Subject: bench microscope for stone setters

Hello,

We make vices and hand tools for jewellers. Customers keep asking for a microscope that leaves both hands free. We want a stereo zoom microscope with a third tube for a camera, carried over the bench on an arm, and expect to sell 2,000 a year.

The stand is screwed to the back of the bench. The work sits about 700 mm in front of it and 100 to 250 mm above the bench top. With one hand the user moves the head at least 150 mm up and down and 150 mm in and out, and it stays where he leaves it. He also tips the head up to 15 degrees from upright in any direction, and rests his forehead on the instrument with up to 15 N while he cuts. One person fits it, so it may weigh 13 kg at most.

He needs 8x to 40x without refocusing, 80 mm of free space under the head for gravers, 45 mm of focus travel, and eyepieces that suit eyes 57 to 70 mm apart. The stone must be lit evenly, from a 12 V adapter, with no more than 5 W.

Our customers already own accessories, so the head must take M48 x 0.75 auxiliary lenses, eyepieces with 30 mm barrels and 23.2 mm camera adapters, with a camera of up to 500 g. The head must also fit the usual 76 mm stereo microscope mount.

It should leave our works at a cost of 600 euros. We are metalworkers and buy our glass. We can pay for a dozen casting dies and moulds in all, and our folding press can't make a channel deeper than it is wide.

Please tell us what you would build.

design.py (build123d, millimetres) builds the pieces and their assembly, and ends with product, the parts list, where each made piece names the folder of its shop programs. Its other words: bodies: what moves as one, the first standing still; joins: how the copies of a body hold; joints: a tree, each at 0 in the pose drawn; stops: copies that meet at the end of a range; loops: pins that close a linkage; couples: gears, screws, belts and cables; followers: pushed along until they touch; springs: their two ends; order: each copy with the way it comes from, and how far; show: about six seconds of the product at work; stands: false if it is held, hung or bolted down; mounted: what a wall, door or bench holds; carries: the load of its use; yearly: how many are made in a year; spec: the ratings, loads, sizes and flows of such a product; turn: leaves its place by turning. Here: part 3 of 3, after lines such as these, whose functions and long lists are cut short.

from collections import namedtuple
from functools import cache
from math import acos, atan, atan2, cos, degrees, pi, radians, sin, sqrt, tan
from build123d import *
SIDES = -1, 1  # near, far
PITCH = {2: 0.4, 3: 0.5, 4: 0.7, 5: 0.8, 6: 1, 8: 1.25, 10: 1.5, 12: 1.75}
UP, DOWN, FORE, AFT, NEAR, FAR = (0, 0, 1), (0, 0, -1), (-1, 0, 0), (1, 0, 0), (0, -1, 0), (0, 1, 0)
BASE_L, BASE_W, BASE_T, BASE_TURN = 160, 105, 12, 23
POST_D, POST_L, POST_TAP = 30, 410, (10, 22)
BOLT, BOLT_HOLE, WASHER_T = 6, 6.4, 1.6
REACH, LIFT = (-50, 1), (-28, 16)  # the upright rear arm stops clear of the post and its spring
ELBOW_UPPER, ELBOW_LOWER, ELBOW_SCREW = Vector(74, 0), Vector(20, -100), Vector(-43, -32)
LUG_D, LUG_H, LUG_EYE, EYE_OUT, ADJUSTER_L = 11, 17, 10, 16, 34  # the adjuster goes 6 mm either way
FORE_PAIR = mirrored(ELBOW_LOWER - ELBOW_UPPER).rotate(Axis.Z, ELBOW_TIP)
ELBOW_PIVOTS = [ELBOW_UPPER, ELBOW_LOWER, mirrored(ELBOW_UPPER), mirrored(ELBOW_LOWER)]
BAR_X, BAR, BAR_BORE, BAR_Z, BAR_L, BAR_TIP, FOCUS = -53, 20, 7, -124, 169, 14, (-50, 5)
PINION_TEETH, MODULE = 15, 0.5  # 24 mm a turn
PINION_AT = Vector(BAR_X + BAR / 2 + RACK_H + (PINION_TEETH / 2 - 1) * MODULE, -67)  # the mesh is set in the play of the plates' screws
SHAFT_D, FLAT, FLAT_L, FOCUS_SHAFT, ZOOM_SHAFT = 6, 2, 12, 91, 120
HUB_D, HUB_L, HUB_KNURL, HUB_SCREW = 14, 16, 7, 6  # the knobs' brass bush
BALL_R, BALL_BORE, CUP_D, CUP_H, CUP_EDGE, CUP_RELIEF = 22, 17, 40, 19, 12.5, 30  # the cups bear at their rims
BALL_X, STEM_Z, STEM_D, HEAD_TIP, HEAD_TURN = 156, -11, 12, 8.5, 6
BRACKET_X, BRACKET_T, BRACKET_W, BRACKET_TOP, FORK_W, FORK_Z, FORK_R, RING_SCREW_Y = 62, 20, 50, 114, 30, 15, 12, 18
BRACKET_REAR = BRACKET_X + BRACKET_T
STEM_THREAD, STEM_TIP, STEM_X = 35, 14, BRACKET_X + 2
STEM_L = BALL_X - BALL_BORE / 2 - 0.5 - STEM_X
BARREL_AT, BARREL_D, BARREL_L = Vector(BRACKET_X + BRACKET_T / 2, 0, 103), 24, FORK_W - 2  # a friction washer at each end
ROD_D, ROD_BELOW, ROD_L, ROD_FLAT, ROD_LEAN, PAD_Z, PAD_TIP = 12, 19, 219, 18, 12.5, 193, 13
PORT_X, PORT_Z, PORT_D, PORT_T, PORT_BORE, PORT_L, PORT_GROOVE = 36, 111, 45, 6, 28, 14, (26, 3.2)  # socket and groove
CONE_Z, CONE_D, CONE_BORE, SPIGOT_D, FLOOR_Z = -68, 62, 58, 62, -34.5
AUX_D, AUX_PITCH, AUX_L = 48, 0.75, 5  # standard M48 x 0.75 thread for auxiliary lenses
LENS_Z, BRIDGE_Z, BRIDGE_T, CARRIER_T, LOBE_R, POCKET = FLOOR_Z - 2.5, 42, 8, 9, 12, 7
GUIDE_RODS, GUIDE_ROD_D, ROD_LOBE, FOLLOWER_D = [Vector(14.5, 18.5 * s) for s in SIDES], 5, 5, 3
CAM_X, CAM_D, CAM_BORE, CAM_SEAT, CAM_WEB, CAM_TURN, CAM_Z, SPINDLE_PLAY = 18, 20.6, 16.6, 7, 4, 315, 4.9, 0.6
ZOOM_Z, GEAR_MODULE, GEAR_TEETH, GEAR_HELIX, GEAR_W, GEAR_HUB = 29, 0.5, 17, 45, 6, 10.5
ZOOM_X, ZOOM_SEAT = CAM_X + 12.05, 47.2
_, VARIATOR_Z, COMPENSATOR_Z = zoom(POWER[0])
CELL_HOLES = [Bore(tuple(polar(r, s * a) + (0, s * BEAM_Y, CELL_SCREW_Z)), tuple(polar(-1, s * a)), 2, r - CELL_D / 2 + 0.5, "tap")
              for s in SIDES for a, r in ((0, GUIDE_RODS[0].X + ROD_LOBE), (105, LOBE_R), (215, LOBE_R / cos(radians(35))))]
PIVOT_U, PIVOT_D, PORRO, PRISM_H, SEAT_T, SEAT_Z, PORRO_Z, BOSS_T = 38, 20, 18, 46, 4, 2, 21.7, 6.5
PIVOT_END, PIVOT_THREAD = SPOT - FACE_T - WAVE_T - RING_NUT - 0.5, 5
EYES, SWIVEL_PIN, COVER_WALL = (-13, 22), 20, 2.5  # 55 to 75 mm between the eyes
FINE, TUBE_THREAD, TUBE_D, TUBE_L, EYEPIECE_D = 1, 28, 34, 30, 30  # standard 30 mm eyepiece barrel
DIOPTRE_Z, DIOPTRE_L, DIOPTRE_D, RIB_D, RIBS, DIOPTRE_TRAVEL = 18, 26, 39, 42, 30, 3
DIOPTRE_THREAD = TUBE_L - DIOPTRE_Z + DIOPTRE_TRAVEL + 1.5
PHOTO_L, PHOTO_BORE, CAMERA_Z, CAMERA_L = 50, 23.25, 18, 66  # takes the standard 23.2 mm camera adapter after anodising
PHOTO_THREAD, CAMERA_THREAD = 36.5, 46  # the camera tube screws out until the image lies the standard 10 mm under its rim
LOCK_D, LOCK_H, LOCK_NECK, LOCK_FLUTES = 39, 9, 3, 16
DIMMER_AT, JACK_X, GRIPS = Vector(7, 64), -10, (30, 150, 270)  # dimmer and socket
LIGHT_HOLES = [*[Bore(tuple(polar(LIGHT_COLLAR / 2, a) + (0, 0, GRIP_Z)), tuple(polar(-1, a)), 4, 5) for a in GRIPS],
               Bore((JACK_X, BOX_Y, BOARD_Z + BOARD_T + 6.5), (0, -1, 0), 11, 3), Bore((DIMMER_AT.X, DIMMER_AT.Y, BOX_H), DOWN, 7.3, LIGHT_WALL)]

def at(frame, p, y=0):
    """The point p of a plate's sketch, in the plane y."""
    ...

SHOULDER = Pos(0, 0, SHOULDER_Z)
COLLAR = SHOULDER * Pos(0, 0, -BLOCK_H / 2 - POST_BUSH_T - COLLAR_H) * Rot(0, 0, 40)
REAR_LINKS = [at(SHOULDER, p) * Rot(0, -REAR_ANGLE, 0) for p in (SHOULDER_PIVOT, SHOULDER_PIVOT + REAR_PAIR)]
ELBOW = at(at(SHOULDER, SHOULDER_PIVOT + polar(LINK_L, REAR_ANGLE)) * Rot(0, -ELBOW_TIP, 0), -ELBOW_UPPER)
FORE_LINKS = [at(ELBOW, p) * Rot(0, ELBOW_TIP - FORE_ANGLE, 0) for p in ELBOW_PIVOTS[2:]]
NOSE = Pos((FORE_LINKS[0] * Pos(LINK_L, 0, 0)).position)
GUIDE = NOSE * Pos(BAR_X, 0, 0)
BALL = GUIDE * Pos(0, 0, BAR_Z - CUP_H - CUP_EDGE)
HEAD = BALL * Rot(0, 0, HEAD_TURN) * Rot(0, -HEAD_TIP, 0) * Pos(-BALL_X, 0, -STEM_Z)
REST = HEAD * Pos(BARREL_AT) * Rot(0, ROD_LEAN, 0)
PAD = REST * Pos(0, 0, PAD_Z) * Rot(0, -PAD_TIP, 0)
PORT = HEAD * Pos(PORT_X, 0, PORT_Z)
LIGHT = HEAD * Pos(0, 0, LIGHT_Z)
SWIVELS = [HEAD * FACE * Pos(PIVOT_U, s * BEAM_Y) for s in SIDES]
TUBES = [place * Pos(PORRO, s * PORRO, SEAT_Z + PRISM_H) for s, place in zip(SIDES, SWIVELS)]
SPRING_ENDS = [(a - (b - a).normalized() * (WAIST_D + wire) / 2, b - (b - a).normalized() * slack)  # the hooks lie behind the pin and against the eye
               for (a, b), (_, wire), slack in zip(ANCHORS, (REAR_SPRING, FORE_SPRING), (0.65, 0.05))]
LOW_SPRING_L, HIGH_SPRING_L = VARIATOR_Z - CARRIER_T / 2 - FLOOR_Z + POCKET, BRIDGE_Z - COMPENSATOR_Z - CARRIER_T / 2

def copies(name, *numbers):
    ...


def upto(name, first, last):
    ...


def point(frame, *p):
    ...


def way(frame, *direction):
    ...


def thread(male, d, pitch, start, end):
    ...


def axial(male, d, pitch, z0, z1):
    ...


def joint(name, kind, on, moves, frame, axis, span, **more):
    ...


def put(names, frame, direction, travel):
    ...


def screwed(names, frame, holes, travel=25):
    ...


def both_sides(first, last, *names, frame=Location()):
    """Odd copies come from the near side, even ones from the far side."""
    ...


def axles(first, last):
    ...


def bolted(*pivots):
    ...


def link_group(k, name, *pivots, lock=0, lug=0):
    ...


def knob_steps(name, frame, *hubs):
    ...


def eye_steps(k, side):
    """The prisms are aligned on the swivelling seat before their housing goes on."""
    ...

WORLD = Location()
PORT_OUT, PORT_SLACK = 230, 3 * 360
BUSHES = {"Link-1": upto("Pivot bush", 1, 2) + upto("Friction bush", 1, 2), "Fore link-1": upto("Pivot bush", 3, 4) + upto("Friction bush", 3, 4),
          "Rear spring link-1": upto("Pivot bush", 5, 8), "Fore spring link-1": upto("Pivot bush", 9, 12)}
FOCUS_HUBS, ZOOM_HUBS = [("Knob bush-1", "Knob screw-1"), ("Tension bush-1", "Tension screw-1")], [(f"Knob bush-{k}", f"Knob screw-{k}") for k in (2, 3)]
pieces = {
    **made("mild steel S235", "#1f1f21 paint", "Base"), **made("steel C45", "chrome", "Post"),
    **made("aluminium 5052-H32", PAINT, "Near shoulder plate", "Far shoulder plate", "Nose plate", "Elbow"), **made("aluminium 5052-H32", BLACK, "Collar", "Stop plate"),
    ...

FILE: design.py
for name, threads in {
    "Ball": [thread(False, 12, 1.75, (-BALL_R, 0, 0), (-BALL_BORE / 2, 0, 0))],
    "Stem": axial(True, 12, 1.75, 0, STEM_THREAD) + axial(True, 12, 1.75, STEM_L - STEM_TIP, STEM_L),
    "Adjuster": axial(True, 5, 0.8, -ADJUSTER_L, -6), "Pinion": axial(True, 6, 1, -FOCUS_SHAFT / 2, 2 + FLAT_L - FOCUS_SHAFT / 2), "Tension bush": axial(False, 6, 1, 0, HUB_L),
    "Prism pivot": axial(True, PIVOT_D, FINE, PIVOT_END, PIVOT_END + PIVOT_THREAD), "Nose cone": axial(False, AUX_D, AUX_PITCH, CONE_Z, CONE_Z + AUX_L),
    "Bracket": [thread(False, 12, 1.75, (BRACKET_REAR, 0, STEM_Z), (BRACKET_X, 0, STEM_Z))],
    **{f"{name} prism housing": [thread(False, TUBE_THREAD, FINE, (PORRO, s * PORRO, PRISM_H), (PORRO, s * PORRO, PRISM_H - BOSS_T))] for name, s in zip(("Near", "Far"), SIDES)},
    "Eyepiece tube": axial(True, TUBE_THREAD, FINE, -6, -1.6) + axial(True, TUBE_D, FINE, TUBE_L - DIOPTRE_THREAD, TUBE_L),
    "Dioptre ring": axial(False, TUBE_D, FINE, 0, 12.5), "Photo tube": axial(False, TUBE_THREAD, FINE, PHOTO_L - PHOTO_THREAD, PHOTO_L),
    "Lock ring": axial(False, TUBE_THREAD, FINE, 0, LOCK_H), "Camera tube": axial(True, TUBE_THREAD, FINE, 0, CAMERA_THREAD),
}.items():
    pieces[name]["threads"] = threads

product = {
    "name": "Trinocular zoom microscope on a spring-balanced arm",
    "yearly": 2000,
    "pieces": pieces,
    "stands": False,
    "mounted": ["Base-1"],
    "carries": [{"on": ["Camera tube-1"], "newtons": 5}, {"on": ["Foam-1"], "newtons": 15, "way": AFT}],  # a camera, a forehead
    "spec": {"volts": 12, "watts": 3.4,  # the 12 V comes from a fused plug-in adapter
             "mates": [["Nose cone-1", "M48x0.75"]], "work": [{"drive": "focus", "by": "hand", "out": "bar", "travel": FOCUS[1] - FOCUS[0]}]},
    "bodies": {
        "frame": ["Base-1", "Post-1", "Post screw-1"],
        "collar": ["Collar-1", "Collar washer-1", "Collar screw-1"],
        "shoulder": ["Swivel block-1", *upto("Post bush", 1, 2), "Near shoulder plate-1", "Far shoulder plate-1", "Swing knob-1", "Spring pin-1", "Rear spring-1",
                     *axles(1, 2), *upto("Plate screw", 1, 10), *upto("Plate washer", 1, 10)],
        "rear link": ["Link-1", "Link spacer-1", "Lock sleeve-1", *BUSHES["Link-1"]],
        "rear spring link": ["Rear spring link-1", *BUSHES["Rear spring link-1"], "Lug-1", "Lug nut-1", "Adjuster-1", "Adjuster nut-1"],
        "elbow": ["Elbow-1", "Spring pin-2", "Fore spring-1", *axles(3, 4), *copies("Plate screw", 11, 12, 17), *copies("Plate washer", 11, 12, 17),
                  *[f"{name}-{k}" for name in ("Lever washer", "Lever nut", "Stop plate", "Buffer") for k in (1, 2)]],
        "fore link": ["Fore link-1", "Link spacer-2", "Lock sleeve-2", *BUSHES["Fore link-1"]],
        "fore spring link": ["Fore spring link-1", *BUSHES["Fore spring link-1"], "Lug-2", "Lug nut-2", "Adjuster-2", "Adjuster nut-2"],
        "nose": ["Focus guide-1", "Gib keeper-1", "Focus stop-1", *[f"{name}-{k}" for name in ("Nose plate", "Gib", "Gib screw", "Side gib screw", "Focus bush") for k in (1, 2)],
                 *upto("Guide screw", 1, 4), *upto("Guide washer", 1, 4), *axles(5, 6), *upto("Plate screw", 13, 16), *upto("Plate washer", 13, 16)],
        "pinion": ["Pinion-1", "Brake washer-1", *upto("Brake spring", 1, 2), *upto("Focus knob", 1, 2), *FOCUS_HUBS[0], *FOCUS_HUBS[1]],
        "bar": ["Focus bar-1", "Rack-1", *upto("Rack screw", 1, 2), "Keyed cup-1", "Cup-1", *upto("Cup pin", 1, 2), "Draw rod-1", "Dome nut-1", "Lever washer-3"],
        "rear lock": ["Arm lever-1", "Arm lever screw-1"], "fore lock": ["Arm lever-2", "Arm lever screw-2"], "ball lock": ["Ball lever-1", "Ball lever screw-1"],
        "head": ["Ball-1", "Stem-1", "Stem washer-1", "Stem nut-1", "Bracket-1", "Head ring-1", "Ring knob-1", "Nose cone-1", "Objective-1", "Bridge-1", "Prism cluster-1",
                 "Lower housing-1", "Zoom stop-1", "Upper housing-1", "Light housing-1", "Board-1", "Dimmer-1", "Light cover-1",
                 *[f"{name}-{k}" for name in ("Ring screw", "Zoom lens", "Tube lens", "Guide rod", "Bridge nut", "Zoom washer", "Swivel stop",
                                             "Variator spring", "Compensator spring") for k in (1, 2)],
                 *upto("Cone screw", 1, 3), *upto("Case screw", 1, 4), *upto("Insert", 1, 3), *upto("Light screw", 1, 3), *upto("Board screw", 1, 4)],
        "barrel": ["Barrel-1", "Rest knob-1", *[f"{name}-{k}" for name in ("Friction washer", "Tilt washer", "Tilt spacer", "Tilt knob") for k in (1, 2)]],
        "rest rod": ["Rest rod-1", "Pad washer-1", "Pad screw-1"],
        "pad": ["Pad-1", "Foam-1"],
        "zoom shaft": ["Zoom shaft-1", "Zoom gear-2", "Gear screw-2", *upto("Zoom knob", 1, 2), *ZOOM_HUBS[0], *ZOOM_HUBS[1]],
        "cam": ["Cam-1", "Spindle-1", "Spindle washer-1", "Zoom gear-1", "Gear screw-1"],
        "variator": ["Carrier-1", "Follower-1", *upto("Variator lens", 1, 2), *upto("Lens cell", 1, 2), *upto("Cell screw", 1, 6)],
        "compensator": ["Carrier-2", "Follower-2", *upto("Zoom lens", 3, 4)],
        **{f"{side.lower()} eye": [f"{side} prisms-1", f"{side} prism housing-1", *upto("Cover screw", 3 * k - 2, 3 * k), *upto("Holder screw", 2 * k - 1, 2 * k),
                                   *[f"{name}-{k}" for name in ("Prism pivot", "Pivot spring washer", "Ring nut", "Prism seat", "Prism holder", "Eyepiece tube")]] for k, side in ((1, "Near"), (2, "Far"))},
        **{f"{side} dioptre": [f"{name}-{k}" for name in ("Dioptre ring", "Eyepiece screw", "Eyepiece", "Eyepiece lens")] for k, side in ((1, "near"), (2, "far"))},
        "port lock": ["Port screw-1"], "photo tube": ["Photo tube-1"], "camera tube": ["Camera tube-1", "Lock ring-1"],
        "dimmer": ["Dimmer shaft-1", "Dimmer knob-1", "Dimmer screw-1"],
    },
    "joins": [
        *[[bush, link, "press"] for link, bushes in BUSHES.items() for bush in bushes],  # the cheeks keep them in
        *[[a, b, "press"] for k in (1, 2) for a, b in (
            (f"Post bush-{k}", "Swivel block-1"), (f"Focus bush-{k}", f"Nose plate-{k}"), (f"Cup pin-{k}", "Focus bar-1"), (f"Follower-{k}", f"Carrier-{k}"),
            (f"Focus knob-{k}", FOCUS_HUBS[k - 1][0]), (f"Zoom knob-{k}", ZOOM_HUBS[k - 1][0]),  # on the knurl
            (f"Swivel stop-{k}", "Upper housing-1"), (f"Prism seat-{k}", f"Prism pivot-{k}"))],
        ["Zoom stop-1", "Lower housing-1", "press"], ["Cam-1", "Spindle-1", "press"],
        *[[name, "Elbow-1", "press"] for name in upto("Lever nut", 1, 2)],  # self-clinching: the sheet flows into the shank's undercut
        *[[name, "Light housing-1", "press"] for name in upto("Insert", 1, 3)],  # knurled, and melted in with a hot tip
        *[[a, b, "glue"] for k, side in ((1, "Near"), (2, "Far")) for a, b in (
            (f"Zoom lens-{k}", "Nose cone-1"), (f"Zoom lens-{k + 2}", "Carrier-2"), (f"Variator lens-{k}", f"Lens cell-{k}"), (f"Tube lens-{k}", "Bridge-1"),
            (f"Eyepiece lens-{k}", f"Eyepiece-{k}"), (f"{side} prisms-1", f"Prism holder-{k}"), (f"Guide rod-{k}", "Nose cone-1"),
            (f"Buffer-{k}", "Elbow-1"), (f"Link spacer-{k}", "Link-1" if k == 1 else "Fore link-1"))],
        ["Objective-1", "Nose cone-1", "glue"], ["Prism cluster-1", "Bridge-1", "glue"], ["Foam-1", "Pad-1", "glue"], ["Light cover-1", "Light housing-1", "glue"],
        *[[a, b, "glue"] for a, b in (("Post screw-1", "Post-1"), ("Stem-1", "Ball-1"), ("Dome nut-1", "Draw rod-1"), ("Pad screw-1", "Rest rod-1"),
                                      *[(f"Ring nut-{k}", f"Prism pivot-{k}") for k in (1, 2)],
                                      *[(name, "Focus guide-1") for name in (*upto("Gib screw", 1, 2), *upto("Side gib screw", 1, 2), "Gib keeper-1")])],  # thread locker; a weak grade on the screws that are set again
        ["Dimmer-1", "Board-1", "solder"],
    ],
    "joints": [
        joint("height", "slide", "frame", "collar", COLLAR, UP, (BASE_T + 1 - COLLAR.position.Z, BASE_T + POST_L + 1 - COLLAR.position.Z), comes_out=True, holds_by=["Collar-1", "Post-1"]),
        joint("swing", "hinge", "collar", "shoulder", SHOULDER, UP, None, holds_by=["Swing knob-1", "Post-1"]),
        joint("reach", "hinge", "shoulder", "rear link", REAR_LINKS[0], FAR, REACH, holds_by=["Friction bush-1", "Elbow-1"]),  # clamped at the link's other end
        joint("rear pair", "hinge", "shoulder", "rear spring link", REAR_LINKS[1], FAR, None),
        joint("elbow", "hinge", "rear link", "elbow", at(ELBOW, ELBOW_UPPER), FAR, None),
        joint("lift", "hinge", "elbow", "fore link", FORE_LINKS[0], FAR, LIFT, holds_by=["Friction bush-3", "Elbow-1"]),
        *[joint(name, "screw", "elbow", name, at(ELBOW, p), NEAR, (0, 10 * 360), pitch=PITCH[BOLT], comes_out=True)
          for name, p in zip(("rear lock", "fore lock"), ELBOW_PIVOTS[::2])],
        joint("fore pair", "hinge", "elbow", "fore spring link", FORE_LINKS[1], FAR, None),
        joint("nose", "hinge", "fore link", "nose", NOSE, FAR, None),
        joint("focus", "hinge", "nose", "pinion", at(NOSE, PINION_AT), FAR, [degrees(z / (MODULE * PINION_TEETH / 2)) for z in FOCUS], holds_by=["Brake washer-1", "Focus bush-1"]),
        joint("bar", "slide", "nose", "bar", GUIDE, UP, FOCUS, holds_by=["Gib-1", "Focus bar-1"]),
        joint("ball lock", "screw", "bar", "ball lock", GUIDE, UP, (0, 11 * 360), pitch=PITCH[BOLT], comes_out=True),
        joint("aim", "ball", "bar", "head", BALL, UP, {"tilt": (-6, 12), "lean": (-11, 11), "turn": (-90, 90)}, after={"rest": -12}, holds_by=["Cup-1", "Ball-1"]),
        joint("rest", "hinge", "head", "barrel", REST, FAR, (-48, 1), after={"port lock": PORT_SLACK, "photo tube": PORT_OUT}, holds_by=["Friction washer-1", "Bracket-1"]),
        joint("rest height", "slide", "barrel", "rest rod", REST, UP, (FORK_Z + ROD_BELOW - BARREL_AT.Z + 0.5, ROD_BELOW + BARREL_D / 2), comes_out=True,
              after={"rest": -ROD_LEAN}, holds_by=["Rest knob-1", "Rest rod-1"]),
        joint("pad", "hinge", "rest rod", "pad", PAD, FAR, (-13, 220), holds_by=["Pad washer-1", "Pad-1"]),
        joint("zoom", "hinge", "head", "zoom shaft", HEAD * Pos(ZOOM_X, 0, ZOOM_Z), NEAR, (0, CAM_TURN), holds_by=["Zoom washer-1", "Knob bush-2"]),
        joint("cam", "hinge", "head", "cam", HEAD * Pos(CAM_X, 0, CAM_Z), UP, None),
        joint("variator", "slide", "head", "variator", HEAD * Pos(0, 0, VARIATOR_Z), UP, (-1, 28)),
        joint("compensator", "slide", "head", "compensator", HEAD * Pos(0, 0, COMPENSATOR_Z), UP, (-2, 13)),
        *[joint(f"{side} eye", "hinge", "head", f"{side} eye", SWIVELS[k], (0, 0, SIDES[k]), EYES, holds_by=[f"Pivot spring washer-{k + 1}", "Upper housing-1"])
          for k, side in enumerate(("near", "far"))],
        *[joint(f"{side} dioptre", "screw", f"{side} eye", f"{side} dioptre", TUBES[k], UP, (-360 * DIOPTRE_TRAVEL, 360 * (TUBE_L - DIOPTRE_Z + 0.5)), pitch=FINE, comes_out=True)
          for k, side in enumerate(("near", "far"))],
        joint("port lock", "screw", "head", "port lock", PORT * Pos(0, 0, -PORT_T / 2), FAR, (0, 20 * 360), pitch=PITCH[3], comes_out=True),
        joint("photo tube", "slide", "head", "photo tube", PORT, UP, (0, PORT_OUT), comes_out=True, after={"port lock": PORT_SLACK}, holds_by="hand"),  # lifted out once its screw is clear of the groove
        joint("camera focus", "screw", "photo tube", "camera tube", PORT, UP, (0, 360 * (PHOTO_L - CAMERA_Z + 1) / FINE), pitch=FINE, comes_out=True,
              holds_by=["Lock ring-1", "Photo tube-1"]),  # the lock ring is run down again at each setting
        joint("dimmer", "hinge", "head", "dimmer", LIGHT * Pos(DIMMER_AT), UP, (0, 300)),
    ],
    "loops": [{"between": ["rear spring link", "elbow"], "at": point(at(ELBOW, ELBOW_PIVOTS[1])), "axis": FAR},
              {"between": ["fore spring link", "nose"], "at": point(at(NOSE, FORE_PAIR)), "axis": FAR}],
    "stops": [{"joint": name, "at": end, "between": pair} for name, ends, pair in (
        ("reach", REACH[:1], ["Rear spring link-1", "Stop plate-1"]), ("reach", REACH[1:], ["Link-1", "Stop plate-1"]),
        ("lift", LIFT[:1], ["Fore link-1", "Buffer-1"]), ("lift", LIFT[1:], ["Fore spring link-1", "Stop plate-1"]), ("bar", FOCUS, ["Focus bar-1", "Focus stop-1"]),
        ("zoom", (0, CAM_TURN), ["Knob screw-3", "Zoom stop-1"]), ("near eye", EYES, ["Prism seat-1", "Swivel stop-1"]), ("far eye", EYES, ["Prism seat-2", "Swivel stop-2"])) for end in ends],
    "couples": [{"follows": "bar", "drive": "focus", "ratio": radians(MODULE * PINION_TEETH / 2), "between": ["Rack-1", "Pinion-1"]},
                {"follows": "cam", "drive": "zoom", "ratio": 1, "between": ["Zoom gear-1", "Zoom gear-2"]}],
    "followers": [{"joint": "variator", "between": ["Follower-1", "Cam-1"], "toward": 1}, {"joint": "compensator", "between": ["Follower-2", "Cam-1"], "toward": -1}],
    "springs": [
        {"copy": "Rear spring-1", "from": ["shoulder", tuple(SPRING_ENDS[0][0])], "to": ["rear spring link", tuple(SPRING_ENDS[0][1])]},
        {"copy": "Fore spring-1", "from": ["elbow", tuple(SPRING_ENDS[1][0])], "to": ["fore spring link", tuple(SPRING_ENDS[1][1])]},
        *[{"copy": f"{name} spring-{k + 1}", "from": ["head", point(HEAD, p.X, p.Y, z0)], "to": [name.lower(), point(HEAD, p.X, p.Y, z1)]} for k, p in enumerate(GUIDE_RODS)
          for name, z0, z1 in (("Variator", FLOOR_Z - POCKET, VARIATOR_Z - CARRIER_T / 2), ("Compensator", BRIDGE_Z, BRIDGE_Z - HIGH_SPRING_L))]],
    "order": [
        {"put": ["Base-1"]}, put("Post-1", WORLD, UP, 20), put("Post screw-1", WORLD, DOWN, 35), put("Collar-1", WORLD, UP, 190), put("Collar washer-1", COLLAR, FAR, 15), put("Collar screw-1", COLLAR, FAR, 25),
        {"group": "shoulder", "steps": [
            {"put": ["Swivel block-1"]}, put("Post bush-1", WORLD, DOWN, 30), put("Post bush-2", WORLD, UP, 30), put("Near shoulder plate-1", WORLD, NEAR, 20),
            put("Spring pin-1", WORLD, FAR, 60), put("Far shoulder plate-1", WORLD, FAR, 20), *both_sides(1, 10, "Plate washer", "Plate screw")]},
        put("@shoulder", WORLD, UP, 180), put("Swing knob-1", WORLD, FAR, 20),
        link_group(1, "Link-1", 1, lock=1), put("@link 1", WORLD, UP, 50), link_group(2, "Rear spring link-1", 2, 3, lug=1), put("@link 2", WORLD, FORE, 80), *bolted(1, 2),

        {"group": "elbow", "steps": [
            {"put": ["Elbow-1"]}, put(upto("Lever nut", 1, 2), WORLD, FAR, 10), put(upto("Buffer", 1, 2), WORLD, FORE, 60),
            {"group": "stops", "steps": [{"put": ["Spring pin-2"]}, *both_sides(1, 2, "Stop plate")]}, put("@stops", WORLD, DOWN, 110),
            *both_sides(11, 12, "Plate washer", "Plate screw"), put("Plate washer-17", WORLD, FAR, 10), put("Plate screw-17", WORLD, FAR, 20)]},
        put("@elbow", WORLD, UP, 160), link_group(3, "Fore link-1", 5, lock=2), put("@link 3", FORE_LINKS[0], AFT, 70),
        link_group(4, "Fore spring link-1", 4, 6, lug=2), put("@link 4", FORE_LINKS[1], AFT, 90), *bolted(3, 4), put(upto("Lever washer", 1, 2), WORLD, NEAR, 10),
        *[put([f"Arm lever-{k}", f"Arm lever screw-{k}"], WORLD, NEAR, 80) for k in (1, 2)],
        {"group": "nose", "steps": [
            {"put": ["Focus guide-1"]},
            {"group": "bar", "steps": [{"put": ["Focus bar-1"]}, put(upto("Cup pin", 1, 2), WORLD, DOWN, 15), put("Rack-1", WORLD, AFT, 10), put(upto("Rack screw", 1, 2), WORLD, AFT, 30)]},
            put("@bar", WORLD, UP, 140), put(upto("Gib", 1, 2), WORLD, UP, 120), put([*upto("Gib screw", 1, 2), "Focus stop-1"], WORLD, FORE, 25),
            put([*upto("Side gib screw", 1, 2), "Gib keeper-1"], WORLD, FAR, 20), *both_sides(1, 2, "Nose plate"), *both_sides(13, 16, "Plate washer", "Plate screw"),
            *both_sides(1, 4, "Guide washer", "Guide screw"), put("Pinion-1", WORLD, NEAR, 90), *both_sides(1, 2, "Focus bush"),
            put("Brake washer-1", WORLD, NEAR, 20), *[put(name, WORLD, FAR, 20) for name in upto("Brake spring", 1, 2)], *knob_steps("Focus knob", WORLD, *FOCUS_HUBS)]},
        put("@nose", WORLD, FORE, 120), *bolted(5, 6),
        put("Rear spring-1", WORLD, NEAR, 50), put("Fore spring-1", WORLD, NEAR, 50),  # hooked over the pin and into the eye with the arm folded up
        {"group": "holder", "steps": [
            {"put": ["Bracket-1"]}, put("Head ring-1", HEAD, FORE, 10), put(upto("Ring screw", 1, 2), HEAD, AFT, 35),
            {"group": "stem", "steps": [{"put": ["Stem-1"]}, put("Stem nut-1", HEAD, FORE, 40), put("Stem washer-1", HEAD, FORE, 30), put("Ball-1", HEAD, AFT, 20)]},
            put("@stem", HEAD, AFT, 25)]},
        put("Keyed cup-1", WORLD, DOWN, 20), put("@holder", WORLD, DOWN, 20), put("Cup-1", WORLD, DOWN, 20), put("Draw rod-1", WORLD, DOWN, 260), put("Dome nut-1", WORLD, DOWN, 15),
        put("Lever washer-3", WORLD, UP, 20), put(["Ball lever-1", "Ball lever screw-1"], WORLD, UP, 20),
        {"group": "head", "steps": [
            {"put": ["Nose cone-1"]}, put("Objective-1", HEAD, DOWN, 25), put([*upto("Zoom lens", 1, 2), *upto("Guide rod", 1, 2)], HEAD, UP, 55),
            put(upto("Variator spring", 1, 2), HEAD, UP, 100),
            {"group": "variator", "steps": [{"put": ["Carrier-1"]}, put("Follower-1", HEAD, AFT, 20), put(upto("Lens cell", 1, 2), HEAD, UP, 10),
                                            *screwed(upto("Cell screw", 1, 6), HEAD, CELL_HOLES, 15), put(upto("Variator lens", 1, 2), HEAD, UP, 10)]},
            put("@variator", HEAD, UP, 90),
            {"group": "cam", "steps": [{"put": ["Spindle-1"]}, put("Cam-1", HEAD, UP, 80), put("Zoom gear-1", HEAD, UP, 25), put("Gear screw-1", HEAD, FAR, 10), put("Spindle washer-1", HEAD, UP, 10)]},
            put("@cam", HEAD, UP, 95),
            {"group": "compensator", "steps": [{"put": ["Carrier-2"]}, put(upto("Zoom lens", 3, 4), HEAD, UP, 10), put("Follower-2", HEAD, AFT, 20)]},
            put("@compensator", HEAD, UP, 50), put(upto("Compensator spring", 1, 2), HEAD, UP, 40), put("Bridge-1", HEAD, UP, 15),
            put([*upto("Bridge nut", 1, 2), *upto("Tube lens", 1, 2)], HEAD, UP, 10),  # the cells are centred now, with the zoom at 45x
            put("Lower housing-1", HEAD, UP, 60), put(upto("Cone screw", 1, 3), HEAD, UP, 50),
            {"put": ["Zoom gear-2"], "path": [way(HEAD, 5, 0, 0), way(HEAD, 0, 0, 30)]}, put("Zoom shaft-1", HEAD, NEAR, 125), put("Gear screw-2", HEAD, UP, 20),
            put("Zoom stop-1", HEAD, FAR, 20), *both_sides(1, 2, "Zoom washer", frame=HEAD), *knob_steps("Zoom knob", HEAD, *ZOOM_HUBS), put("Prism cluster-1", HEAD, UP, 10),
            {"group": "top", "steps": [{"put": ["Upper housing-1"]}, put(upto("Swivel stop", 1, 2), SWIVELS[0], UP, 10), *eye_steps(1, "Near"), *eye_steps(2, "Far")]},
            put("@top", HEAD, UP, 45), put(upto("Case screw", 1, 4), HEAD, DOWN, 50)]},
        put("@head", HEAD, UP, 200), put("Ring knob-1", HEAD, NEAR, 12), put("Barrel-1", HEAD, UP, 30), put(upto("Friction washer", 1, 2), HEAD, UP, 30),
        *both_sides(1, 2, "Tilt washer", "Tilt spacer", "Tilt knob", frame=HEAD),
        *[step for k in (1, 2) for step in ({"group": f"eyepiece {k}", "steps": [{"put": [f"Eyepiece-{k}"]}, put(f"Eyepiece lens-{k}", TUBES[0], UP, 25)]},
                                            put(f"@eyepiece {k}", TUBES[0], UP, 25), put(f"Eyepiece screw-{k}", TUBES[0], FORE, 10))],
        put("Photo tube-1", HEAD, UP, 20), put("Port screw-1", HEAD, FAR, 15), put("Camera tube-1", HEAD, UP, 40), put("Lock ring-1", HEAD, UP, 40),
        {"group": "rest", "steps": [{"put": ["Rest rod-1"]}, put("Pad-1", HEAD, FAR, 60), put("Foam-1", PAD, FORE, 30), put("Pad washer-1", HEAD, FAR, 10), put("Pad screw-1", HEAD, FAR, 15)]},
        put("@rest", REST, UP, 40), put("Rest knob-1", REST, AFT, 11),
        {"group": "light", "steps": [
            {"put": ["Light housing-1"]}, *screwed(upto("Insert", 1, 3), LIGHT, LIGHT_HOLES),
            {"group": "board", "steps": [{"put": ["Board-1"]}, put(["Dimmer-1", "Dimmer shaft-1"], HEAD, UP, 10)]}, put("@board", HEAD, DOWN, 45),
            put(upto("Board screw", 1, 4), HEAD, DOWN, 20), put("Light cover-1", HEAD, DOWN, 10), put("Dimmer knob-1", HEAD, UP, 15), put("Dimmer screw-1", HEAD, AFT, 10)]},
        put("@light", HEAD, DOWN, 40), *screwed(upto("Light screw", 1, 3), LIGHT, LIGHT_HOLES, 15),
    ],
    "show": [{"light": True, "seconds": 0.4}, {"move": {"rear lock": 90, "fore lock": 90, "ball lock": 90}, "seconds": 0.4}, {"move": {"reach": -26, "lift": -18}, "seconds": 1.4},
             {"move": {"swing": 25, "aim.turn": 25}, "seconds": 1}, {"move": {"rear lock": 0, "fore lock": 0, "ball lock": 0}, "seconds": 0.4},
             {"move": {"focus": -400, "near eye": 10, "far eye": 10}, "seconds": 1.2}, {"move": {"zoom": 300}, "seconds": 1.2}],
}
